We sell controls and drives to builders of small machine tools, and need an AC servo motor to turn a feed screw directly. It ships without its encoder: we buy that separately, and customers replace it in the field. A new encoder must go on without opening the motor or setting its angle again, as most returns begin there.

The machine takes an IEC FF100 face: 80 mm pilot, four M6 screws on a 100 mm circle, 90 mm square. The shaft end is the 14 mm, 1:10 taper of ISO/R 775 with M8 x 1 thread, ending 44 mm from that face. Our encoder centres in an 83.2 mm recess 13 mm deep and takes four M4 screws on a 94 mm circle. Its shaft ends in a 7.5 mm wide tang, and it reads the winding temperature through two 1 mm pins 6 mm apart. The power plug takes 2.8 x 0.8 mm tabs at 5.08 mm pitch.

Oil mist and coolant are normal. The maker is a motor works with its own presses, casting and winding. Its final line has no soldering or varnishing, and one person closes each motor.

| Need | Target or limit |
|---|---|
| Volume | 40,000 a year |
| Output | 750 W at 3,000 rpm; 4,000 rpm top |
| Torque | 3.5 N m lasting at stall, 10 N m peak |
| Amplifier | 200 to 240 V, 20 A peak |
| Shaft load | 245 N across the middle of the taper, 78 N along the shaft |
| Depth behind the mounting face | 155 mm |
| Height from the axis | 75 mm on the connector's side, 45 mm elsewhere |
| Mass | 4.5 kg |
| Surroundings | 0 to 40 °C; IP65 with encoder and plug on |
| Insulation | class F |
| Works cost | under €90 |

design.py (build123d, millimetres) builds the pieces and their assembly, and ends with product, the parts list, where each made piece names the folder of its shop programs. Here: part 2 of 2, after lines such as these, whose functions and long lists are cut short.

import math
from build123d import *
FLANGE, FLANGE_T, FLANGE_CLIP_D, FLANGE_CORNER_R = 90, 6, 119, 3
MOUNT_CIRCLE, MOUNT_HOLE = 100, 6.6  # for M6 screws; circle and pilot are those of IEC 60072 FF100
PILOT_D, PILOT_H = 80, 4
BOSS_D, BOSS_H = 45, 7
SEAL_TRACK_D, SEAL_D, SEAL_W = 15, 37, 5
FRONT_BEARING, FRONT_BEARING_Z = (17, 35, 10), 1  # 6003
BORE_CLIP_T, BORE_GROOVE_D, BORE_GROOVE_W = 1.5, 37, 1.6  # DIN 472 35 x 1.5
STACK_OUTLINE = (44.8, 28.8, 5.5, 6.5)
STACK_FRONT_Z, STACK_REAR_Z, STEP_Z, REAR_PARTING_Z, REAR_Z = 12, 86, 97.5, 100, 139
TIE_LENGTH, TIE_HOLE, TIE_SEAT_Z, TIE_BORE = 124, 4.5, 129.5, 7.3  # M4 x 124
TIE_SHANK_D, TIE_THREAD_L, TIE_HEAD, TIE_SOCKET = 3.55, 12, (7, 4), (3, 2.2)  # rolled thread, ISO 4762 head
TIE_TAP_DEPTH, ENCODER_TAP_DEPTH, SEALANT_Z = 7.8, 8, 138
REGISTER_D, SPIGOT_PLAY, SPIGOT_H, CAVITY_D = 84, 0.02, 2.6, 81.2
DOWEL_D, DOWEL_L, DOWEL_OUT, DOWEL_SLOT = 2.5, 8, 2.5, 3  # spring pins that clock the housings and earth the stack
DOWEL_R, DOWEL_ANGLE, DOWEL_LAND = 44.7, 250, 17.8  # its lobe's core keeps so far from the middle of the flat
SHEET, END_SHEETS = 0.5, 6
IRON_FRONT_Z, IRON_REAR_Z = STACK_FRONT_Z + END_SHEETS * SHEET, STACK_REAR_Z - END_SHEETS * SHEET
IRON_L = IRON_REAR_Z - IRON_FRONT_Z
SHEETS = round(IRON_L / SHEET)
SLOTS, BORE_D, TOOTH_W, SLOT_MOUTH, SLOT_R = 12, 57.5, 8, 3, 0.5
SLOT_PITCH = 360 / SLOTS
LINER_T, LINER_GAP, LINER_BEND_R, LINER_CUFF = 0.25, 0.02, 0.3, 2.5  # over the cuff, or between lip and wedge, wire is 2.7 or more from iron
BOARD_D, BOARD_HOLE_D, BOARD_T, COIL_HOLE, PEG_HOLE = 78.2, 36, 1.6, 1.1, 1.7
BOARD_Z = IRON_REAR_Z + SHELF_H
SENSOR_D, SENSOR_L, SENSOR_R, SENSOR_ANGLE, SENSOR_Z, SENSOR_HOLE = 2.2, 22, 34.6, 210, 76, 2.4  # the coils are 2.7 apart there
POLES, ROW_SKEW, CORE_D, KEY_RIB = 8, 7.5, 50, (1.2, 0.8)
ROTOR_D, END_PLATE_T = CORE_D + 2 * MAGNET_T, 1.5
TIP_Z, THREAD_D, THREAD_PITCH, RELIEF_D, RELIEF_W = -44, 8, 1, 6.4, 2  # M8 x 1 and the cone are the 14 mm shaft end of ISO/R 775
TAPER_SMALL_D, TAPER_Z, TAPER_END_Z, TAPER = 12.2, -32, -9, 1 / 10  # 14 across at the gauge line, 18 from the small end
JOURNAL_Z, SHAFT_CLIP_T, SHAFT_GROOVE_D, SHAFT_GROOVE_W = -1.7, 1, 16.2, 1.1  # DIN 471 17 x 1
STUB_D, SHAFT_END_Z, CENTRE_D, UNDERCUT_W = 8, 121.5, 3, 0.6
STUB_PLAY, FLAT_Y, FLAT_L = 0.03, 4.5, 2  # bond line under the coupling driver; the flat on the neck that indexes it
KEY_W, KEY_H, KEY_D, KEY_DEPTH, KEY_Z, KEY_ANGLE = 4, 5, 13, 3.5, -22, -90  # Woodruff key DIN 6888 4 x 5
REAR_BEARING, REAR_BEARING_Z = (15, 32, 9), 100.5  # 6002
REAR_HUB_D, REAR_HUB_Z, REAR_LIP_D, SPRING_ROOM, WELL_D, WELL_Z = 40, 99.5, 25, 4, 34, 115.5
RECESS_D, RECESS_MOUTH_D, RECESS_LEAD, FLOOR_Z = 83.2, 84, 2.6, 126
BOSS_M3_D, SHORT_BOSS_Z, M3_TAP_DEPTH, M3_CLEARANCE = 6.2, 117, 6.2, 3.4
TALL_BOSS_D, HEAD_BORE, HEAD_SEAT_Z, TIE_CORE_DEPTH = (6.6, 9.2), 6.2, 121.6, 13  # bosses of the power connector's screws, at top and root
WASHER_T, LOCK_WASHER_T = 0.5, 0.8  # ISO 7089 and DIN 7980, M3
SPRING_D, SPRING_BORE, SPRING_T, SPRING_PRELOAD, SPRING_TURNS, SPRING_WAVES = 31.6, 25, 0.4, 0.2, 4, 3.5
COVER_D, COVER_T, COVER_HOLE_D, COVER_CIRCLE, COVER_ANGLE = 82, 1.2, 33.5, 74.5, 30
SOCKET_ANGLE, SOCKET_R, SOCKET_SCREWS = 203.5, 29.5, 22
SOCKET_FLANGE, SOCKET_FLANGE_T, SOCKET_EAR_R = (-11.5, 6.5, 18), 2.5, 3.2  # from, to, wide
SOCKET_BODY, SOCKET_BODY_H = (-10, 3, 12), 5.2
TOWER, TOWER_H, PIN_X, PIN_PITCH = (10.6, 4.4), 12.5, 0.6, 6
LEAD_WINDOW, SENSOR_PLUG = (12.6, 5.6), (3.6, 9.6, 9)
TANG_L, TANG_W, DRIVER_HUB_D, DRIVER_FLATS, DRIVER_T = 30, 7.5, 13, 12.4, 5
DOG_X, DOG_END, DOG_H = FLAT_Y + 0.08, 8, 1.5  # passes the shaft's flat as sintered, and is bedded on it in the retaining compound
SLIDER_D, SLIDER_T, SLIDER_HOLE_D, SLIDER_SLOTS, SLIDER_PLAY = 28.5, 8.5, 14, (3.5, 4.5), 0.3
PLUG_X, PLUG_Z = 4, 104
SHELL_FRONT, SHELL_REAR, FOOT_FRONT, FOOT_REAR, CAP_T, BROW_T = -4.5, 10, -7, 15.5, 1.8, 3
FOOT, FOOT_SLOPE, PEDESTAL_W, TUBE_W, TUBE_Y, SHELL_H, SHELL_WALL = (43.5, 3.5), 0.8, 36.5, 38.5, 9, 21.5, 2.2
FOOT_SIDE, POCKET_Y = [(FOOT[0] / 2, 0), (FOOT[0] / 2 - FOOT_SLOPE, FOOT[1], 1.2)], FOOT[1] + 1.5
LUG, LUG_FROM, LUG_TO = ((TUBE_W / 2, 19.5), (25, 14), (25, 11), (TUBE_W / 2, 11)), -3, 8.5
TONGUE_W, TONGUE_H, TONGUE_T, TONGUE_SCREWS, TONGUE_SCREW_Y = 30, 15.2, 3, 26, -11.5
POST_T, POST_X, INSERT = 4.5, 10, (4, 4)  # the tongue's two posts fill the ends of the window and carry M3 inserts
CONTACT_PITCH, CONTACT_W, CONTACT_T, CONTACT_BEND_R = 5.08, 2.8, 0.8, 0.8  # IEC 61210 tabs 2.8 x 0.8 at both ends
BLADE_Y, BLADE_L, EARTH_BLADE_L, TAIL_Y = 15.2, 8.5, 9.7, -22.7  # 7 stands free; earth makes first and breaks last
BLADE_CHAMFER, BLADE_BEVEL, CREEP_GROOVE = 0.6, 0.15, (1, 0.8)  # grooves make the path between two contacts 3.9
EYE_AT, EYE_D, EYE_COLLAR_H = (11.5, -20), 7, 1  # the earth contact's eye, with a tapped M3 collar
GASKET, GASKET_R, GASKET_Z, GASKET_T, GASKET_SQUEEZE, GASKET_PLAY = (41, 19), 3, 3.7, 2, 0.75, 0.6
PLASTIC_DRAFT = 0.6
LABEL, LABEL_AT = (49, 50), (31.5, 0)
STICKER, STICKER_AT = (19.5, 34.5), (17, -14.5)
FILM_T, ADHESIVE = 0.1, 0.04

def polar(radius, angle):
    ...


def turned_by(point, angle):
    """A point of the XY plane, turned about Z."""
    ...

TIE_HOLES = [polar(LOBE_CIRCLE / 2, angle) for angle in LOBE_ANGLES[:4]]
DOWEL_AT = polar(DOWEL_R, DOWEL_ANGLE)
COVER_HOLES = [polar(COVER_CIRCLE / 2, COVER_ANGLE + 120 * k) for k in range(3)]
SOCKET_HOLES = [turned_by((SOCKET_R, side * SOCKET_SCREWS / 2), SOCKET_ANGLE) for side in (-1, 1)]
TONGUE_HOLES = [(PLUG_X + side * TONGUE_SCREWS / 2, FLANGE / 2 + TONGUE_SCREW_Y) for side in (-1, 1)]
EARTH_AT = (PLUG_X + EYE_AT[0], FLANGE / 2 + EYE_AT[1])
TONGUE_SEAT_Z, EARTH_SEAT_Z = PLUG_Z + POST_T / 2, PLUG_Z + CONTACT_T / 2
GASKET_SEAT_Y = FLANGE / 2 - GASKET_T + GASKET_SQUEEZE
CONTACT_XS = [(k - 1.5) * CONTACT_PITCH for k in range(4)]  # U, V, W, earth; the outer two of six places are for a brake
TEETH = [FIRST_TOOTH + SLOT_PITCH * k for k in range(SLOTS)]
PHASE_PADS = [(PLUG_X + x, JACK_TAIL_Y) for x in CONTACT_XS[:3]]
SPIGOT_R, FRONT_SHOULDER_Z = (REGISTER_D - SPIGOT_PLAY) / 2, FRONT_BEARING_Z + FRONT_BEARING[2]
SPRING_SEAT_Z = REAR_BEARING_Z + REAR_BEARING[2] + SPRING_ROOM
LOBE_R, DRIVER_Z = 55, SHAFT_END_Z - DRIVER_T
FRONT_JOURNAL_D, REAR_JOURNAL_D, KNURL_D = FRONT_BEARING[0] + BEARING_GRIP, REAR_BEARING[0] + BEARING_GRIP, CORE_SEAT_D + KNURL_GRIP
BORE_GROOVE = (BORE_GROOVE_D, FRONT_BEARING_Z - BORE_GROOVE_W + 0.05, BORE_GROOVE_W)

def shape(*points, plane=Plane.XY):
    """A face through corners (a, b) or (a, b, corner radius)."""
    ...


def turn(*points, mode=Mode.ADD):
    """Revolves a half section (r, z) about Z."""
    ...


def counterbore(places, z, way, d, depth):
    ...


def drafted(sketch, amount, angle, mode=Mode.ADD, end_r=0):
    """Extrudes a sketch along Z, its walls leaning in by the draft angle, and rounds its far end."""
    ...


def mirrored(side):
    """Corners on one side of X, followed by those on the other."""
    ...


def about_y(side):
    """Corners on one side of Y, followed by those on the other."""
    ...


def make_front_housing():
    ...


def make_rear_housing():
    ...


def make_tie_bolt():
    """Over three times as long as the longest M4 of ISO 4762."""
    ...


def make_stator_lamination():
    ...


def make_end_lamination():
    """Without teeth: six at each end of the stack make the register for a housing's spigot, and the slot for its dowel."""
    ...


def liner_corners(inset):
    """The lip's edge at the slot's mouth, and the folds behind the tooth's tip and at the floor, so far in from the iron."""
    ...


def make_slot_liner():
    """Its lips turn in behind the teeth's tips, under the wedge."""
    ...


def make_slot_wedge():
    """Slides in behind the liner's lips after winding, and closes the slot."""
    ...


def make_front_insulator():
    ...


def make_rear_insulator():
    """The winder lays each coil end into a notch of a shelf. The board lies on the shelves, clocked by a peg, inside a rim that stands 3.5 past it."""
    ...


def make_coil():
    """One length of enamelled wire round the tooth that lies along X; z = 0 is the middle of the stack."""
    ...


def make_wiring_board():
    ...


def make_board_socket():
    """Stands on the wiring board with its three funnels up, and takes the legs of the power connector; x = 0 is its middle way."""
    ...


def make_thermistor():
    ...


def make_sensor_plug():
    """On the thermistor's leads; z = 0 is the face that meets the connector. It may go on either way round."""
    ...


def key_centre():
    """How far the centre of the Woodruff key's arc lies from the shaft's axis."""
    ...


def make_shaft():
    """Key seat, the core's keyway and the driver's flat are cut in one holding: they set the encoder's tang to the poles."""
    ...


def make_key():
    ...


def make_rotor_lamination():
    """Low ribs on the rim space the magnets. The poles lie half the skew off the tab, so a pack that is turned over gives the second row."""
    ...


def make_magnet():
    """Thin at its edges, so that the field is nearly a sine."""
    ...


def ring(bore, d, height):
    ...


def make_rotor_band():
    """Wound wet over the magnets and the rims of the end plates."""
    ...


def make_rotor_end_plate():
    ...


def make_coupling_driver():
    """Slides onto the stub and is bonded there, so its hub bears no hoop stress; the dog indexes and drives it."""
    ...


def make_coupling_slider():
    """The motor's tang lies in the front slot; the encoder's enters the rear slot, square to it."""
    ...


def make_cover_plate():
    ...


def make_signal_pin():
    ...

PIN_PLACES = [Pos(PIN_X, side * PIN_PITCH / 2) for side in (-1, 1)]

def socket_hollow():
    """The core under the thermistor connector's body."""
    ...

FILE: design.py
def make_thermistor_connector():
    """X points away from the shaft. It is moulded round its two pins."""
    with BuildPart() as body:
        with BuildSketch():
            start, end, width = SOCKET_FLANGE
            add(shape(*mirrored([(start, width / 2, 1), (end, width / 2, 1)])))
            SlotCenterToCenter(SOCKET_SCREWS, 2 * SOCKET_EAR_R, rotation=90)
            with GridLocations(0, SOCKET_SCREWS, 1, 2):
                Circle(M3_CLEARANCE / 2, mode=Mode.SUBTRACT)
        extrude(amount=SOCKET_FLANGE_T)
        start, end, width = SOCKET_BODY
        drafted(shape(*mirrored([(start, width / 2, 1), (end, width / 2, 1)]), plane=Plane.XY.offset(SOCKET_FLANGE_T)), SOCKET_BODY_H - SOCKET_FLANGE_T, 1)
        with BuildSketch(Plane.XY.offset(SOCKET_BODY_H), mode=Mode.PRIVATE) as tower:
            with Locations((PIN_X, 0)):
                SlotOverall(*TOWER, rotation=90)
        drafted(tower.sketch, TOWER_H - SOCKET_BODY_H, 1)
        add(socket_hollow(), mode=Mode.SUBTRACT)
        pin = make_signal_pin()
        with Locations(PIN_PLACES):
            add(pin, mode=Mode.SUBTRACT)
    return body.part


# ---- Power connector
def contact_strip(blade_l, tail_y):
    """A tab that points to the rear, with a chamfered and coined tip, on a leg that runs down into the motor."""
    t, r, tip = CONTACT_T / 2, CONTACT_BEND_R, CONTACT_T / 2 - BLADE_BEVEL
    side = [(tail_y, -t), (BLADE_Y + t, -t, r + CONTACT_T), (BLADE_Y + t, blade_l - BLADE_CHAMFER), (BLADE_Y + tip, blade_l),
            (BLADE_Y - tip, blade_l), (BLADE_Y - t, blade_l - BLADE_CHAMFER), (BLADE_Y - t, t, r), (tail_y, t)]
    plan = about_y([(CONTACT_W / 2, -t), (CONTACT_W / 2, blade_l - BLADE_CHAMFER), (CONTACT_W / 2 - BLADE_CHAMFER, blade_l)])
    with BuildPart() as strip:
        extrude(shape(*side, plane=Plane.YZ), CONTACT_W / 2, both=True)
        extrude(shape(*plan, plane=Plane.XZ), -TAIL_Y, both=True, mode=Mode.INTERSECT)
    return strip.part


def make_power_contact():
    """Its leg ends in a second tab, which plugs into the socket on the wiring board."""
    with BuildPart() as contact:
        add(contact_strip(BLADE_L, TAIL_Y))
        chamfer(contact.edges().filter_by(Axis.Z).group_by(Axis.Y)[0], BLADE_CHAMFER)
    return contact.part


def earth_eye():
    """Corners of the flag at the foot of the earth contact's leg, from the leg's far side round to its near side."""
    (x, y), r, half = (EYE_AT[0] - CONTACT_XS[3], EYE_AT[1]), EYE_D / 2, CONTACT_W / 2
    return [(-half, y - r), (x + r, y - r, r - 0.1), (x + r, y + r, r - 0.1), (half, y + r, 0.5)]


def make_earth_contact():
    """A screw of its own draws its eye onto a bare boss of the rear housing."""
    eye, top = (EYE_AT[0] - CONTACT_XS[3], EYE_AT[1]), EYE_AT[1] + EYE_D
    with BuildPart() as contact:
        add(contact_strip(EARTH_BLADE_L, top))
        extrude(shape(*earth_eye(), (CONTACT_W / 2, top), (-CONTACT_W / 2, top)), CONTACT_T / 2, both=True)
        with Locations((*eye, -CONTACT_T / 2)):
            Cylinder((3 + CONTACT_T) / 2, EYE_COLLAR_H, align=(Align.CENTER, Align.CENTER, Align.MAX))
        counterbore([eye], CONTACT_T / 2, -1, 3, CONTACT_T + EYE_COLLAR_H)
    return contact.part


def contacts_in_place():
    return [Pos(x) * contact for x, contact in zip(CONTACT_XS, [make_power_contact()] * 3 + [make_earth_contact()])]


def shell_outline(z):
    side = [*FOOT_SIDE, (PEDESTAL_W / 2, FOOT[1], 0.8), (PEDESTAL_W / 2, TUBE_Y), (TUBE_W / 2, TUBE_Y + 1), (TUBE_W / 2, SHELL_H, 2)]
    return shape(*about_y(side), plane=Plane.XY.offset(z))


def shell_pocket(z, play=0):
    """The hollow in front of the contacts' wall, which the cap closes."""
    half = PEDESTAL_W / 2 - SHELL_WALL - play
    return shape(*about_y([(half, POCKET_Y + play, 1), (half, SHELL_H - SHELL_WALL - play, 1)]), plane=Plane.XY.offset(z))


def lug_cores():
    """The cores that hollow the latch lugs from the rear."""
    (root, top), (tip, nose), _, (_, bottom) = LUG
    with BuildPart() as cores:
        for side in (-1, 1):
            corners = [(root + 0.3, top - 2.4), (tip - 1.4, nose - 0.4), (tip - 1.4, bottom + 1.3), (root + 0.3, bottom + 1.3)]
            drafted(shape(*[(side * x, y, 0.4) for x, y in corners], plane=Plane.XY.offset(LUG_TO)), LUG_FROM - LUG_TO + 2, PLASTIC_DRAFT)
    return cores.part


def connector_body():
    """The shell before the contacts' room is taken out; the mould parts at z = 0."""
    wall_z, mouth_y = TONGUE_T / 2, TUBE_Y + SHELL_WALL
    with BuildPart() as shell:
        drafted(shell_outline(0), SHELL_FRONT, PLASTIC_DRAFT)
        drafted(shell_outline(0), SHELL_REAR, PLASTIC_DRAFT)
        for end in (FOOT_FRONT, FOOT_REAR):
            drafted(shape(*about_y(FOOT_SIDE)), end, PLASTIC_DRAFT, end_r=0.8)
        for side in (-1, 1):  # latch lugs
            (root, top), *corners, (_, bottom) = LUG
            lug = shape(*[(side * x, y) for x, y in ((root - 1, top), (root, top), *corners, (root - 1, bottom))])
            drafted(lug, LUG_FROM, PLASTIC_DRAFT)
            drafted(lug, LUG_TO, PLASTIC_DRAFT)
        add(lug_cores(), mode=Mode.SUBTRACT)
        # Tongue, with a post along each edge
        with BuildSketch(Plane.XZ.offset(-1)):
            Rectangle(TONGUE_W, TONGUE_T)
            with GridLocations((TONGUE_W + POST_T) / 2 + POST_X, 0, 2, 1):
                SlotOverall((TONGUE_W + POST_T) / 2 - POST_X, POST_T)
        extrude(amount=TONGUE_H + 1)
        counterbore([(side * TONGUE_SCREWS / 2, TONGUE_SCREW_Y) for side in (-1, 1)], POST_T / 2, -1, INSERT[0], POST_T)
        # Mouth with the keyway for the plug, the two pockets under it with a rib between them, and the front hollow
        half = TUBE_W / 2 - SHELL_WALL
        mouth = about_y([(1.3, mouth_y - 1), (1.3, mouth_y), (half, mouth_y, 0.8), (half, SHELL_H - SHELL_WALL, 0.8)])
        near, far, low, high = SHELL_WALL / 2, PEDESTAL_W / 2 - SHELL_WALL, FOOT[1] + 0.1, TUBE_Y
        under = [[(side * x, y, 0.8) for x, y in ((near, low), (far, low), (far, high), (near, high))] for side in (-1, 1)]
        for room in (mouth, *under):
            drafted(shape(*room, plane=Plane.XY.offset(SHELL_REAR)), wall_z - SHELL_REAR, PLASTIC_DRAFT, Mode.SUBTRACT, 0.4)
        drafted(shell_pocket(SHELL_FRONT), -wall_z - SHELL_FRONT, PLASTIC_DRAFT, Mode.SUBTRACT, 0.6)
        groove_w, groove_depth = CREEP_GROOVE
        with GridLocations(CONTACT_PITCH, 0, 3, 1):
            with Locations((0, BLADE_Y, wall_z)):
                Box(groove_w, 2 * CONTACT_W, 2 * groove_depth, mode=Mode.SUBTRACT)
            with Locations((0, -TONGUE_H)):
                Box(groove_w, 2 * groove_depth, TONGUE_T, mode=Mode.SUBTRACT)
    return shell.part


def make_connector_shell():
    contacts = contacts_in_place()
    with BuildPart() as shell:
        add(connector_body())
        add(contacts, mode=Mode.SUBTRACT)
    return shell.part


def make_connector_cap():
    """z = 0 is the face that is welded to the shell. Its upper half stands out as a brow, which rolls over into the top."""
    bottom, brow_y = FOOT[1] + 0.1, TUBE_Y + 2
    side = [(PEDESTAL_W / 2 + 0.3, bottom, 0.5), (PEDESTAL_W / 2 + 0.3, TUBE_Y + 0.5), (TUBE_W / 2 + 0.6, brow_y - 0.5, 1), (TUBE_W / 2 + 0.6, SHELL_H, 2.5)]
    face = [(0, 0), (0, -CAP_T), (brow_y - 1, -CAP_T, 0.6), (brow_y, -BROW_T, 1), (SHELL_H, -BROW_T, 2.6), (SHELL_H + 0.1, 0)]
    with BuildPart() as cap:
        drafted(shape(*about_y(side)), -BROW_T, 2)
        extrude(shape(*face, plane=Plane.YZ), TUBE_W, both=True, mode=Mode.INTERSECT)
        drafted(shell_pocket(0, 0.1), 1.5, 2)
        half, top = PEDESTAL_W / 2 - SHELL_WALL - 1.3, SHELL_H - SHELL_WALL - 1.3
        drafted(shape(*about_y([(half, POCKET_Y + 1.3, 0.6), (half, top, 0.6)]), plane=Plane.XY.offset(1.5)), -1.5, 2, Mode.SUBTRACT, 0.4)
        drafted(shape(*about_y([(half - 0.6, brow_y + 1.2, 0.6), (half - 0.6, top - 0.6, 0.6)])), CAP_T - BROW_T, 2, Mode.SUBTRACT, 0.4)
    return cap.part


def make_connector_gasket():
    with BuildPart() as gasket:
        with BuildSketch():
            with Locations((0, GASKET_Z)):
                RectangleRounded(*GASKET, GASKET_R)
            SlotCenterToCenter(TONGUE_W, POST_T + 0.2, mode=Mode.SUBTRACT)
        extrude(amount=GASKET_T)
    return gasket.part


def film(size, corner_r, thickness=FILM_T):
    with BuildPart() as label:
        with BuildSketch():
            RectangleRounded(*size, corner_r)
        extrude(amount=thickness)
    return label.part


def make_rating_label():
    return film(LABEL, 1.5)


def make_side_sticker():
    return film(STICKER, 0.5)


# ---- Standard parts
def make_bearing_ring(sizes, outer):
    """The inner ring, or the outer ring with its balls and two seals."""
    bore, d, width = sizes
    land_r, pitch_r, ball_r = (bore + 0.32 * (d - bore)) / 2, (bore + d) / 4, 0.135 * (d - bore)
    with BuildPart() as part:
        if outer:
            half = [(2 * pitch_r - land_r, 1.2), (land_r + 0.2, 1.2), (land_r + 0.2, 0.5), (d / 2 - 2.4, 0.5), (d / 2 - 2.4, 0), (d / 2 - 0.3, 0), (d / 2, 0.3)]
        else:
            half = [(bore / 2, 0.3), (bore / 2 + 0.3, 0), (land_r, 0)]
        turn(*half, *[(r, width - z) for r, z in reversed(half)])
        with Locations((0, 0, width / 2)):
            if outer:
                with PolarLocations(pitch_r, 10, 90):
                    Sphere(ball_r)
            else:
                Torus(pitch_r, ball_r + 0.02, mode=Mode.SUBTRACT)
    return part.part


def make_oil_seal():
    """Its open side, with lip and garter spring, faces out toward the machine's oil."""
    r, lip = SEAL_D / 2, SEAL_TRACK_D / 2
    with BuildPart() as seal:
        turn((r - 0.4, 0), (r, 0.6), (r, SEAL_W - 0.3), (r - 0.3, SEAL_W), (lip + 1.2, SEAL_W), (lip + 0.8, 3), (lip - 0.1, 1.9), (lip + 0.6, 1),
             (lip + 2.4, 1, 0.5), (lip + 2.6, 2.4, 0.5), (lip + 2, 3), (lip + 2.4, SEAL_W - 1), (r - 1.8, SEAL_W - 1, 0.5), (r - 1.6, 0))
    return seal.part


def make_circlip(groove_d, width, t, lug_d):
    """DIN 471 on a shaft (width > 0) or DIN 472 in a bore (width < 0), as it sits in its groove."""
    r = groove_d / 2
    lugs = [polar(r + math.copysign(lug_d / 2, width), side * math.degrees((lug_d / 2 + 1.2) / r)) for side in (-1, 1)]
    with BuildPart() as clip:
        with BuildSketch():
            Circle(max(r, r + width))
            Circle(min(r, r + width), mode=Mode.SUBTRACT)
            add(shape((0, 0), (2 * lugs[0][0], 2 * lugs[0][1]), (2 * lugs[1][0], 2 * lugs[1][1])), mode=Mode.SUBTRACT)
            with Locations([(x * (1 + width / 400), y * (1 + width / 400)) for x, y in lugs]):
                Circle(lug_d / 2)
                Circle(lug_d / 4, mode=Mode.SUBTRACT)
        extrude(amount=t)
    return clip.part


def make_wave_spring():
    """Flat wire, wound crest to crest with square ends; drawn a little higher than its room."""
    height, mean_r, step = SPRING_ROOM + SPRING_PRELOAD, (SPRING_D + SPRING_BORE) / 4, SPRING_T + 0.05
    pitch, count = (height + 0.05) / SPRING_TURNS, round(8 * SPRING_WAVES)
    with BuildPart() as spring:
        for k in range(count // 2, round((SPRING_TURNS + 0.5) * count) + 1):
            turns = k / count
            low, high = pitch * max(turns - 1, 0), pitch * min(turns, SPRING_TURNS) - step
            with BuildSketch(Plane.XZ.rotated((0, 0, 360 * turns))):
                with Locations((mean_r, SPRING_T / 2 + low + (high - low) * (1 - polar(1, 360 * SPRING_WAVES * turns)[0]) / 2)):
                    Rectangle((SPRING_D - SPRING_BORE) / 2, SPRING_T)
        loft()
    return spring.part


def make_dowel():
    """Slotted spring pin, as it sits in its hole."""
    r = DOWEL_D / 2
    with BuildPart() as pin:
        turn((r - 0.5, 0), (r - 0.2, 0), (r, 0.5), (r, DOWEL_L - 0.5), (r - 0.2, DOWEL_L), (r - 0.5, DOWEL_L))
        Box(DOWEL_D, 0.2, DOWEL_L, align=(Align.MIN, Align.CENTER, Align.MIN), mode=Mode.SUBTRACT)
    return pin.part


def make_pan_screw(length):
    """ISO 7045 M3, with its cross recess."""
    with BuildPart() as screw:
        turn((0, -length), (1.15, -length), (1.5, 0.35 - length), (1.5, 0), (2.8, 0), (2.8, 1.8, 1), (1.2, 2.4), (0, 2.4))
        for plane in (Plane.XZ, Plane.YZ):
            extrude(shape(*about_y([(0.5, 0.7), (1.7, 2.4)]), plane=plane), 0.35, both=True, mode=Mode.SUBTRACT)
    return screw.part


def make_insert():
    with BuildPart() as insert:
        turn((1.5, 0), (INSERT[0] / 2, 0), (INSERT[0] / 2, -INSERT[1]), (1.5, -INSERT[1]))
    return insert.part


def make_sealant_plug():
    height = SEALANT_Z - TIE_SEAT_Z - TIE_HEAD[1]
    with BuildPart() as plug:
        turn((0, 0), (TIE_BORE / 2, 0), (TIE_BORE / 2, height), (TIE_BORE / 4, height - 0.6, 4), (0, height - 0.6))
    return plug.part


if __name__ == "__main__":
    MOTOR = Location(Plane((0, 0, FLANGE / 2), x_dir=(0, 1, 0), z_dir=(1, 0, 0)))
    FLIP = Rot(Y=180)

    def at(z, xy=(0, 0), angle=0):
        return MOTOR * Pos(*xy, z) * Rot(Z=angle)

    PLUG = at(PLUG_Z, (PLUG_X, FLANGE / 2))
    SOCKET = at(FLOOR_Z, polar(SOCKET_R, SOCKET_ANGLE), SOCKET_ANGLE)
    END_SHEET_ZS = [z + k * SHEET for z in (STACK_FRONT_Z, IRON_REAR_Z) for k in range(END_SHEETS)]
    SCREW_SEATS = [at(FLOOR_Z + SOCKET_FLANGE_T, xy) for xy in SOCKET_HOLES]
    HEAD_SEATS = [at(HEAD_SEAT_Z, xy) for xy in (*TONGUE_HOLES, EARTH_AT)]
    FILM_Y, WEDGE_X = STACK_OUTLINE[0] + ADHESIVE, liner_corners(2 * LINER_GAP + LINER_T)[0][0]
    PACK, TURNED_OVER = SHEETS // 2, Pos(Z=SHEET) * Rot(X=180)
    POLE_ANGLES = [KEY_ANGLE + side * ROW_SKEW / 2 + 360 / POLES * k for side in (1, -1) for k in range(POLES)]
    stator_sheet, end_sheet, rotor_sheet = make_stator_lamination(), make_end_lamination(), make_rotor_lamination()
    liner, wedge, coil, dowel = make_slot_liner(), make_slot_wedge(), make_coil(), make_dowel()
    magnet, end_plate = make_magnet(), make_rotor_end_plate()
    contact, pin, tie_bolt, sealant = make_power_contact(), make_signal_pin(), make_tie_bolt(), make_sealant_plug()
    cover_screw, socket_screw, long_screw = make_pan_screw(6), make_pan_screw(8), make_pan_screw(20)
    washer, lock_washer, insert = ring(3.2, 7, WASHER_T), ring(3.1, 5.6, LOCK_WASHER_T), make_insert()

    assembly = Compound(children=[
        at(0) * make_front_housing(),  # Front housing-1
        at(0) * make_rear_housing(),  # Rear housing-1
        *[at(IRON_FRONT_Z + k * SHEET) * stator_sheet for k in range(SHEETS)],  # Stator lamination
        *[at(z) * end_sheet for z in END_SHEET_ZS],  # End lamination
        *[at(IRON_FRONT_Z - LINER_CUFF, angle=SLOT_PITCH * k) * liner for k in range(SLOTS)],  # Slot liner
        *[at(IRON_FRONT_Z + IRON_L / 2, angle=SLOT_PITCH * k) * Pos(WEDGE_X) * Rot(Y=90) * wedge for k in range(SLOTS)],  # Slot wedge
        at(IRON_FRONT_Z) * FLIP * make_front_insulator(),  # Front insulator-1
        at(IRON_REAR_Z) * make_rear_insulator(),  # Rear insulator-1
        *[at(IRON_FRONT_Z + IRON_L / 2, angle=tooth) * coil for tooth in TEETH],  # Coil
        at(BOARD_Z) * make_wiring_board(),  # Wiring board-1
        at(BOARD_Z + BOARD_T, (PHASE_PADS[1][0], 0)) * make_board_socket(),  # Board socket-1
        at(SENSOR_Z, polar(SENSOR_R, SENSOR_ANGLE)) * make_thermistor(),  # Thermistor-1
        SOCKET * Pos(PIN_X) * make_sensor_plug(),  # Thermistor plug-1
        *[at(z, DOWEL_AT, DOWEL_ANGLE) * dowel for z in (STACK_FRONT_Z + DOWEL_OUT - DOWEL_L, STACK_REAR_Z - DOWEL_OUT)],  # Spring pin
        at(0, angle=KEY_ANGLE) * make_shaft(),  # Shaft-1
        at(KEY_Z, polar(key_centre(), KEY_ANGLE), KEY_ANGLE) * make_key(),  # Woodruff key-1
        *[at(IRON_FRONT_Z + k * SHEET, angle=KEY_ANGLE) * (TURNED_OVER if k >= PACK else Pos()) * rotor_sheet for k in range(SHEETS)],  # Rotor lamination
        *[at(IRON_FRONT_Z + (k // POLES + 0.5) * IRON_L / 2, angle=angle) * magnet for k, angle in enumerate(POLE_ANGLES)],  # Magnet
        at(IRON_FRONT_Z - END_PLATE_T) * make_rotor_band(),  # Rotor band-1
        at(IRON_FRONT_Z - END_PLATE_T) * end_plate,  # Rotor end plate-1
        at(IRON_REAR_Z) * end_plate,  # Rotor end plate-2
        at(FRONT_BEARING_Z) * make_bearing_ring(FRONT_BEARING, True),  # Front bearing outer ring-1
        at(FRONT_BEARING_Z) * make_bearing_ring(FRONT_BEARING, False),  # Front bearing inner ring-1
        at(REAR_BEARING_Z) * make_bearing_ring(REAR_BEARING, True),  # Rear bearing outer ring-1
        at(REAR_BEARING_Z) * make_bearing_ring(REAR_BEARING, False),  # Rear bearing inner ring-1
        at(FRONT_BEARING_Z - BORE_CLIP_T) * make_circlip(BORE_GROOVE_D, -3, BORE_CLIP_T, 4.4),  # Bore circlip-1
        at(FRONT_BEARING_Z - SHAFT_CLIP_T) * make_circlip(SHAFT_GROOVE_D, 2.2, SHAFT_CLIP_T, 3.6),  # Shaft circlip-1
        at(SPRING_SEAT_Z - SPRING_ROOM - SPRING_PRELOAD) * make_wave_spring(),  # Wave spring-1
        at(-BOSS_H) * make_oil_seal(),  # Oil seal-1
        *[at(TIE_SEAT_Z, xy) * tie_bolt for xy in TIE_HOLES],  # Tie bolt
        *[at(TIE_SEAT_Z + TIE_HEAD[1], xy) * sealant for xy in TIE_HOLES],  # Sealant plug
        at(DRIVER_Z) * make_coupling_driver(),  # Coupling driver-1
        at(SHAFT_END_Z - SLIDER_SLOTS[0]) * make_coupling_slider(),  # Coupling slider-1
        at(FLOOR_Z) * make_cover_plate(),  # Cover plate-1
        *[at(FLOOR_Z + COVER_T, xy) * cover_screw for xy in COVER_HOLES],  # Cover screw
        SOCKET * make_thermistor_connector(),  # Thermistor connector-1
        *[SOCKET * place * pin for place in PIN_PLACES],  # Signal pin
        PLUG * make_connector_shell(),  # Power connector shell-1
        PLUG * Pos(Z=SHELL_FRONT) * make_connector_cap(),  # Power connector cap-1
        *[PLUG * Pos(x) * contact for x in CONTACT_XS[:3]],  # Power contact
        PLUG * Pos(CONTACT_XS[3]) * make_earth_contact(),  # Earth contact-1
        *[at(TONGUE_SEAT_Z, xy) * insert for xy in TONGUE_HOLES],  # Threaded insert
        at(PLUG_Z, (PLUG_X, GASKET_SEAT_Y + GASKET_T)) * Rot(X=90) * make_connector_gasket(),  # Connector gasket-1
        *[seat * washer for seat in SCREW_SEATS],  # Washer
        *[seat * lock_washer for seat in [seat * Pos(Z=WASHER_T) for seat in SCREW_SEATS] + HEAD_SEATS],  # Spring washer
        *[seat * Pos(Z=WASHER_T + LOCK_WASHER_T) * socket_screw for seat in SCREW_SEATS],  # Connector screw
        *[seat * Pos(Z=LOCK_WASHER_T) * long_screw for seat in HEAD_SEATS[:2]],  # Power connector screw
        HEAD_SEATS[2] * Pos(Z=LOCK_WASHER_T) * long_screw,  # Earth screw-1
        Pos(*LABEL_AT, FLANGE / 2 + FILM_Y) * make_rating_label(),  # Rating label-1
        Pos(STICKER_AT[0], -FILM_Y, FLANGE / 2 + STICKER_AT[1]) * Rot(X=90) * make_side_sticker(),  # Side sticker-1
    ])

    def copies(name, count, first=1):
        return [f"{name}-{k}" for k in range(first, first + count)]

    def world(x, y, z):
        return [z, x, y + FLANGE / 2]

    def put(names, way, travel):
        return {"put": [names] if isinstance(names, str) else names, "from": way, "travel": travel}

    def lead(d, colour, *points):
        """A wire inside the frame, through (x, y, z) or (x, y, z, heading)."""
        return {"d": d, "finish": colour, "through": [["frame", world(*p[:3]), *([[p[3][2], *p[3][:2]]] if len(p) > 3 else [])] for p in points]}

    def round_hub(radius, angle, z, way=1):
        return *polar(radius, angle), z, (*polar(way, angle + 90), 0)

    def sensor_lead(side):
        """It is 90 long, so its plug goes through the window before the housing is closed, and onto the pins outside."""
        out, back = SENSOR_R + side * 0.55, 25 - side * 0.55
        return lead(1.1, "white plastic", (*polar(out, SENSOR_ANGLE), SENSOR_Z + SENSOR_L, ALONG), round_hub(out, 220, 104), round_hub(out, 255, 104),
                    (*polar((out + back) / 2, 264 + side), 105.5, (*polar(-1, 264), 0)), round_hub(back, 255, 107, -1), round_hub(back, 230, 108, -1),
                    (*turned_by((SOCKET_R + PIN_X, side * PIN_PITCH / 2), SOCKET_ANGLE), FLOOR_Z - SENSOR_PLUG[2], ALONG))

    FRONT, REAR, UP, ALONG = [-1, 0, 0], [1, 0, 0], [0, 0, 1], (0, 0, 1)
    stack = copies("End lamination", END_SHEETS) + copies("Stator lamination", SHEETS) + copies("End lamination", END_SHEETS, END_SHEETS + 1)
    packs = {"front pack": copies("Rotor lamination", PACK), "rear pack": copies("Rotor lamination", PACK, PACK + 1)}
    core = ["Rotor end plate-1", *copies("Rotor lamination", SHEETS), "Rotor end plate-2"]
    coils, liners, wedges = copies("Coil", SLOTS), copies("Slot liner", SLOTS), copies("Slot wedge", SLOTS)
    magnets, contacts, inserts = copies("Magnet", 2 * POLES), [*copies("Power contact", 3), "Earth contact-1"], copies("Threaded insert", 2)
    LAMINATION, PBT = "electrical steel M400-50A", "PBT-GF30 V0"

    product = {
        "name": "AC servo motor 0.75 kW, 90 mm flange, tapered shaft",
        "yearly": 40000,

        "pieces": {
            # The closed motor is sprayed black outside, the flange's rim too; the inside, the turned faces and the sheets' flats stay bare
            "Front housing": {"folder": "front_housing", "material": "aluminium A380", "finish": "aluminium", "inside": "#26292c paint",
                              "threads": [{"male": False, "d": 4, "pitch": 0.7, "from": [*xy, STACK_FRONT_Z], "to": [*xy, STACK_FRONT_Z - TIE_TAP_DEPTH]} for xy in TIE_HOLES]},
            "Rear housing": {"folder": "rear_housing", "material": "aluminium A380", "finish": "#26292c paint", "inside": "aluminium"},
            "Stator lamination": {"folder": "stator_lamination", "material": LAMINATION, "finish": "#26292c paint"},
            "End lamination": {"folder": "end_lamination", "material": LAMINATION, "finish": "#26292c paint"},
            "Slot liner": {"folder": "slot_liner", "material": "PET", "finish": "#efeadb plastic"},  # liner and wedge are faced with aramid paper for class F
            "Slot wedge": {"folder": "slot_wedge", "material": "PET", "finish": "#efeadb plastic"},
            "Front insulator": {"folder": "front_insulator", "material": "PPS-GF40", "finish": "#d8c88c plastic"},
            "Rear insulator": {"folder": "rear_insulator", "material": "PPS-GF40", "finish": "#d8c88c plastic"},
            "Coil": {"folder": "coil", "material": "copper", "finish": "copper"},  # enamelled, grade 2, class 200
            "Wiring board": {"folder": "wiring_board", "material": "FR4", "finish": "#1d6b3c plastic"},
            "Board socket": {"bought": "right-angle board socket for 2.8 x 0.8 tabs, 3 ways at 5.08, floating contacts, 12 A 400 V, 150 C", "material": PBT, "finish": "#e8e4d8 plastic", "grams": 3},
            "Thermistor": {"bought": "NTC thermistor 10 kohm, 200 C, 2.2 x 22, with 90 mm leads, double insulated from bead to plug, 4 kV", "finish": "#8a5a2b plastic", "material": "epoxy", "grams": 0.5},
            "Thermistor plug": {"bought": "crimp plug with two sockets for 1 mm pins, 6 apart", "material": PBT, "finish": "#e8e4d8 plastic", "grams": 0.4},
            "Spring pin": {"bought": "spring pin ISO 8752 2.5 x 8", "material": "stainless spring steel 301", "finish": "stainless steel", "grams": 0.2},
            "Shaft": {"folder": "shaft", "material": "steel C45", "finish": "steel"},
            "Woodruff key": {"bought": "Woodruff key DIN 6888 4 x 5", "material": "steel C45", "finish": "steel", "grams": 1.5},
            "Rotor lamination": {"folder": "rotor_lamination", "material": LAMINATION, "finish": "steel"},
            "Magnet": {"bought": "NdFeB arc magnet N45SH, nickel plated, 33.7 x 18.6 x 3", "material": "NdFeB", "finish": "nickel", "grams": 11.3},  # north and south out in turn
            "Rotor band": {"bought": "aramid tape in epoxy, wound 0.2 thick", "material": "aramid fabric", "finish": "#c9a227 plastic", "grams": 3.2},
            "Rotor end plate": {"folder": "rotor_end_plate", "material": "stainless steel 304", "finish": "stainless steel"},
            "Front bearing outer ring": {"bought": "BEARING 6003"},  # both are 2RS, greased for life; cage, balls and seals go with the outer ring
            "Front bearing inner ring": {"bought": "BEARING 6003"},
            "Rear bearing outer ring": {"bought": "BEARING 6002"},
            "Rear bearing inner ring": {"bought": "BEARING 6002"},
            "Bore circlip": {"bought": "circlip DIN 472 35 x 1.5", "material": "spring steel", "finish": "blackened steel", "grams": 3.6, "flexible": True},
            "Shaft circlip": {"bought": "circlip DIN 471 17 x 1", "material": "spring steel", "finish": "blackened steel", "grams": 0.9, "flexible": True},
            # 23 N/mm: the stack, housings and shaft move its room by 0.6 at most, which leaves 101 to 129 N against 78 N of thrust and the rotor's 14
            "Wave spring": {"bought": "multi-turn wave spring for a 32 bore, 31.6 x 25 x 0.4, free 9, 115 N at 4", "material": "spring steel", "finish": "blackened steel", "grams": 3.7, "flexible": True},
            "Oil seal": {"bought": "rotary shaft seal 15 x 37 x 5, NBR, with garter spring", "material": "rubber NBR", "finish": "black rubber", "grams": 6},
            "Tie bolt": {"folder": "tie_bolt", "material": "bolt steel 23MnB4", "finish": "blackened steel",
                         "threads": [{"male": True, "d": 4, "pitch": 0.7, "from": [0, 0, -TIE_LENGTH], "to": [0, 0, TIE_THREAD_L - TIE_LENGTH]}]},
            "Sealant plug": {"bought": "silicone sealant", "material": "silicone", "finish": "#8b8a6c plastic", "grams": 0.2},
            "Coupling driver": {"folder": "coupling_driver", "material": "sintered steel", "finish": "nickel"},
            "Coupling slider": {"folder": "coupling_slider", "material": "PPS-GF40", "finish": "black plastic"},
            "Cover plate": {"folder": "cover_plate", "material": "galvanised steel DX51D", "finish": "zinc steel"},
            "Cover screw": {"bought": "ISO7045 M3x6", "finish": "zinc steel"},  # put in with thread lock, as the tie bolts are
            "Thermistor connector": {"folder": "thermistor_connector", "material": PBT, "finish": "black plastic"},
            "Signal pin": {"folder": "signal_pin", "material": "brass C260", "finish": "gold"},
            "Washer": {"bought": "ISO7089 M3", "finish": "zinc steel"},
            "Spring washer": {"bought": "spring lock washer DIN 7980 M3", "material": "spring steel", "finish": "zinc steel", "grams": 0.1},  # all washers are captive on their screws
            "Connector screw": {"bought": "ISO7045 M3x8", "finish": "zinc steel"},
            "Power connector shell": {"folder": "connector_shell", "material": PBT, "finish": "#26292c plastic"},
            "Power connector cap": {"folder": "connector_cap", "material": PBT, "finish": "#26292c plastic"},
            "Power contact": {"folder": "power_contact", "material": "brass C260", "finish": "tin"},
            "Earth contact": {"folder": "earth_contact", "material": "brass C260", "finish": "tin"},
            "Threaded insert": {"bought": "INSERT M3x4", "finish": "brass"},
            "Power connector screw": {"bought": "ISO7045 M3x20", "finish": "zinc steel"},
            "Connector gasket": {"folder": "connector_gasket", "material": "foam", "finish": "black rubber"},  # closed-cell NBR sponge
            "Earth screw": {"bought": "ISO7045 M3x20", "finish": "zinc steel"},
            "Rating label": {"folder": "rating_label", "material": "PET", "finish": "#f7ec3a plastic"},
            "Side sticker": {"folder": "side_sticker", "material": "PET", "finish": "#dcdcd4 plastic"},
        },
        "bodies": {
            "frame": ["Front housing-1"],
            "rotor": ["Shaft-1", "Woodruff key-1", *core, *magnets, "Rotor band-1", "Front bearing inner ring-1", "Rear bearing inner ring-1",
                      "Shaft circlip-1", "Coupling driver-1", "Coupling slider-1"],
        },
        "joins": [  # what is bonded to a whole pack names one of its sheets
            *[[a, b, "weld"] for a, b in zip(stack, stack[1:])],  # four laser seams along the notches tie every sheet to earth; the winding's varnish seals between them
            ["Spring pin-1", "Front housing-1", "press"],
            ["Spring pin-2", "Rear housing-1", "press"],
            *[[name, stack[END_SHEETS], "glue"] for name in [*liners, "Front insulator-1"]],  # the winding's varnish
            *[[a, b, "glue"] for a, b in zip(wedges, liners)],
            ["Rear insulator-1", stack[-END_SHEETS - 1], "glue"],
            *[[name, "Front insulator-1", "linked"] for name in coils],  # wound round a tooth and both insulators, then varnished
            *[[name, "Wiring board-1", "solder"] for name in [*coils, "Board socket-1"]],
            ["Wiring board-1", "Rear insulator-1", "glue"],
            ["Thermistor-1", "Wiring board-1", "glue"],
            *[["Thermistor plug-1", name, "press"] for name in copies("Signal pin", 2)],
            *[[a, b, "glue"] for pack in packs.values() for a, b in zip(pack, pack[1:])],  # bonding varnish, baked on a keyed mandrel
            *[[name, "Shaft-1", "press"] for name in core],  # on the knurled seat, the sheets' tabs in its keyway
            *[[name, f"Rotor lamination-{PACK * (k // POLES) + PACK // 2}", "glue"] for k, name in enumerate(magnets)],
            *[["Rotor band-1", name, "glue"] for name in copies("Rotor end plate", 2)],
            *[[name, "Shaft-1", "press"] for name in ("Front bearing inner ring-1", "Rear bearing inner ring-1", "Woodruff key-1")],
            ["Coupling driver-1", "Shaft-1", "glue"],  # retaining compound; it comes off warm, and goes back at the same angle
            ["Coupling slider-1", "Coupling driver-1", "snap"],  # a wear part: about 30 N pulls it off; the encoder shuts it in
            ["Bore circlip-1", "Front housing-1", "snap"],  # 37.8 when free, it springs out against the floor of its groove
            ["Oil seal-1", "Front housing-1", "press"],
            *[[name, "Rear housing-1", "glue"] for name in copies("Sealant plug", 4)],
            *[[name, "Thermistor connector-1", "overmould"] for name in copies("Signal pin", 2)],
            *[[name, "Power connector shell-1", "overmould"] for name in contacts],
            *[[name, "Power connector shell-1", "press"] for name in inserts],  # set in hot
            ["Power connector cap-1", "Power connector shell-1", "weld"],  # ultrasonic, with an energy director that isn't drawn
            ["Rating label-1", "Stator lamination-40", "glue"],
            ["Side sticker-1", "Stator lamination-10", "glue"],
        ],
        "joints": [{"name": "shaft", "type": "hinge", "on": "frame", "moves": "rotor", "at": world(0, 0, 0), "axis": REAR}],
        # All twelve coils and sixteen magnets drive; "rated" is the lasting torque at stall, which falls to 2.4 N m at 3000 rpm
        "drives": [{"joint": "shaft", "by": ["Coil-1", "Magnet-1"], "rated": 3.5, "peak": 10, "speed": 24000, "brake": False}],
        "tools": [{"on": "Shaft-1", "at": world(0, 0, KEY_Z), "payload_kg": 25}],
        # Supply: a separate amplifier, 200 to 240 V, 4.4 A rms at stall and 20 A peak; it holds the drivers, the fuses and the stop circuit.
        # Motor: contacts 1 to 3 -> socket on the wiring board -> four coils in series a phase, in star, 0.82 ohm:
        # Earth: contact 4 -> its eye and a screw of its own -> rear housing -> bare clamped face and spring pin -> welded stack -> front housing likewise.
        # Thermistor: two double insulated leads -> plug -> signal pins -> the encoder (5 V, taken off), which reports the temperature. There is no brake or fan.
        "cables": [sensor_lead(-1), sensor_lead(1)],
        "order": [  # a bead of anaerobic sealant round each spigot closes the stack's joints, whose faces meet metal to metal
            {"group": "board", "steps": [{"put": ["Wiring board-1"]}, put("Board socket-1", REAR, 10)]},
            # The sheets are stacked on a mandrel in their bore, made up to 74 +-0.2 under pressure, and welded; then both registers are ground true to that bore
            {"group": "stator", "steps": [
                {"put": stack[:1]}, *[put(name, REAR, 5) for name in stack[1:]],
                put(liners, REAR, 74), put("Front insulator-1", FRONT, 15), put("Rear insulator-1", REAR, 20),
                {"put": coils, "in_place": "wound"}, put(wedges, REAR, 94), put("@board", REAR, 10), put("Thermistor-1", REAR, 25)]},
            *[{"group": name, "steps": [{"put": pack[:1]}, *[put(sheet, REAR, 5) for sheet in pack[1:]]]} for name, pack in packs.items()],
            {"group": "rotor", "steps": [
                {"put": ["Shaft-1"]}, *[put(name, FRONT, 134) for name in ("Rotor end plate-2", "@rear pack", "@front pack", "Rotor end plate-1")],
                *[put(name, [0, *polar(1, angle)], 10) for name, angle in zip(magnets, POLE_ANGLES)],
                {"put": ["Rotor band-1"], "in_place": "wound"},  # cured, and the rotor balanced on its end plates
                put(["Rear bearing inner ring-1", "Rear bearing outer ring-1"], REAR, 25)]},
            # Both connectors' bodies are moulded round their metal, not pushed on
            {"group": "power connector", "steps": [{"put": contacts}, put("Power connector shell-1", UP, 45), put("Power connector cap-1", FRONT, 10), put(inserts, REAR, 10)]},
            {"group": "rear end", "steps": [{"put": ["Rear housing-1"]}, put("Spring pin-2", FRONT, 10), put("Wave spring-1", FRONT, 35)]},
            {"group": "sensor socket", "steps": [{"put": copies("Signal pin", 2)}, put("Thermistor connector-1", REAR, 25), put("Thermistor plug-1", FRONT, 10)]},
            {"put": ["Front housing-1"]}, put("Spring pin-1", REAR, 10),
            put(["Front bearing inner ring-1", "Front bearing outer ring-1"], FRONT, 25), put("Bore circlip-1", FRONT, 15),
            put("@rotor", REAR, 60), put("Shaft circlip-1", FRONT, 50), put("@stator", REAR, 118), put("@rear end", REAR, 45),
            put(copies("Tie bolt", 4), REAR, 135), {"put": copies("Sealant plug", 4), "in_place": "poured"},
            # One push plugs the three phases in and squeezes the gasket until the foot seats; one hand holds it there while the other drives the screws
            put("Connector gasket-1", UP, 10), put("@power connector", UP, 30),
            put(copies("Spring washer", 3, 3), REAR, 20), put([*copies("Power connector screw", 2), "Earth screw-1"], REAR, 40),
            put("Coupling driver-1", REAR, 30), put("Coupling slider-1", REAR, 30), put("@sensor socket", REAR, 25),
            put(copies("Washer", 2), REAR, 15), put(copies("Spring washer", 2), REAR, 15), put(copies("Connector screw", 2), REAR, 20),
            put("Cover plate-1", REAR, 20), put(copies("Cover screw", 3), REAR, 20),
            put("Oil seal-1", FRONT, 45), put("Woodruff key-1", [0, *polar(1, KEY_ANGLE)], 10),
            put("Rating label-1", UP, 10), put("Side sticker-1", [0, -1, 0], 10),
        ],
        "show": [{"move": {"shaft": 720}, "seconds": 2}, {"move": {"shaft": 540}, "seconds": 1}, {"move": {"shaft": 630}, "seconds": 1}, {"move": {"shaft": 0}, "seconds": 2}],
        "tolerances": {
            "Front housing": {"general": "ISO 2768-mK", "datums": [[PILOT_D / 2 + 2, 0, 0], [PILOT_D / 2, 0, -PILOT_H / 2]], "features": [
                {"at": [PILOT_D / 2, 0, -PILOT_H / 2], "size": "h7", "ra": 1.6},
                {"at": [0, 0, FRONT_SHOULDER_Z - 2], "size": "H7", "position": 0.03, "ra": 0.8},
                {"at": [SEAL_D / 2, 0, SEAL_W / 2 - BOSS_H], "size": "H8", "position": 0.05, "ra": 1.6},  # DIN 3760
                {"at": [SPIGOT_R, 0, STACK_FRONT_Z + 1], "size": "h7", "position": 0.03},
                {"at": [SPIGOT_R + 1.5, 0, STACK_FRONT_Z], "place": 0.05},
                {"at": [BORE_GROOVE_D / 2 - 0.5, 0, BORE_GROOVE[1]], "place": 0.05},
                {"at": [*DOWEL_AT, STACK_FRONT_Z - 2], "d": DOWEL_D, "size": "H12", "position": 0.1}]},
            "Rear housing": {"general": "ISO 2768-mK", "datums": [[SPIGOT_R + 1.5, 0, STACK_REAR_Z], [SPIGOT_R, 0, STACK_REAR_Z - 1]], "features": [
                {"at": [SPIGOT_R, 0, STACK_REAR_Z - 1], "size": "h7"},
                {"at": [CAVITY_D / 2, 0, BOARD_Z], "size": "H11"},
                {"at": [0, 0, REAR_BEARING_Z + 2], "size": "H7", "position": 0.03, "ra": 0.8},
                {"at": [REAR_LIP_D / 2 + 1.5, 0, SPRING_SEAT_Z], "place": 0.05},
                {"at": [RECESS_D / 2, 0, FLOOR_Z + 5], "size": "H8", "position": 0.05},
                {"at": [*DOWEL_AT, STACK_REAR_Z + 2], "d": DOWEL_D, "size": "H12", "position": 0.1}]},
            "End lamination": {"general": "ISO 2768-mK", "datums": [[REGISTER_D / 2 + 1.5, 0, 0]], "features": [
                {"at": [REGISTER_D / 2, 0, SHEET / 2], "size": "H7", "position": 0.03}]},
            "Shaft": {"general": "ISO 2768-mK", "datums": [[0, FRONT_JOURNAL_D / 2 + 0.7, FRONT_SHOULDER_Z], [0, FRONT_JOURNAL_D / 2, FRONT_SHOULDER_Z - 2]], "features": [
                {"at": [0, FRONT_JOURNAL_D / 2, FRONT_SHOULDER_Z - 2], "size": "js5", "ra": 0.4},
                {"at": [0, REAR_JOURNAL_D / 2, REAR_BEARING_Z + 2], "size": "js5", "position": 0.01, "ra": 0.4},
                {"at": [0, SEAL_TRACK_D / 2, JOURNAL_Z - 3], "size": "h8", "position": 0.01, "ra": 0.4},
                # The cone is ground with the journals, run-out 0.02, Ra 0.8, angle AT6 of ISO 1947 with 75% bearing. A ring gauge holds it
                # to 14 +-0.02 at 18 from this face, which sets a hub within 0.3
                {"at": [0, (THREAD_D + TAPER_SMALL_D) / 4, TAPER_Z], "place": 0.1},
                {"at": [0, KNURL_D / 2, IRON_FRONT_Z + IRON_L / 2], "size": "js7", "position": 0.03},  # 20.15 to 20.25 over the knurl
                {"at": [0, (STUB_D - STUB_PLAY) / 2, SHAFT_END_Z - 2], "size": "js7", "position": 0.03},
                {"at": [0, FLAT_Y, DRIVER_Z - FLAT_L / 2], "place": 0.02},
                {"at": [0, REAR_JOURNAL_D / 2 + 1, REAR_BEARING_Z], "place": 0.1}]},
            "Coupling driver": {"general": "ISO 2768-mK", "datums": [[-TANG_L / 3, 0, 0], [STUB_D / 2, 0, DRIVER_T / 2]], "features": [
                {"at": [STUB_D / 2, 0, DRIVER_T / 2], "size": "H7"},  # the die holds the tang's width to +-0.03, the slider's mould its pads' gap to +-0.025
                {"at": [DOG_X, 0, -DOG_H / 2], "place": 0.05}]},
        },
        "stands": False,
        "mounted": ["Front housing-1"],  # by its pilot and four M6 screws
        "spec": {"grams": 4240,
                 "volts": 200, "watts": 750, "rpm": 4000, "size": [185, 90, 112],  # with the two pins, which stand 2 past the rear face to reach the encoder
                 "mates": [["Front housing-1", f"PCD {MOUNT_CIRCLE}"], ["Shaft-1", f"M{THREAD_D}x{THREAD_PITCH}"]],
                 "loads": [{"on": "Shaft-1", "newtons": 245, "way": [0, 0, -1], "at": world(0, 0, KEY_Z)},
                           {"on": "Shaft-1", "newtons": 78, "way": REAR, "at": world(0, 0, TAPER_Z)},
                           {"joint": "shaft", "newton_metres": 10}]},
    }
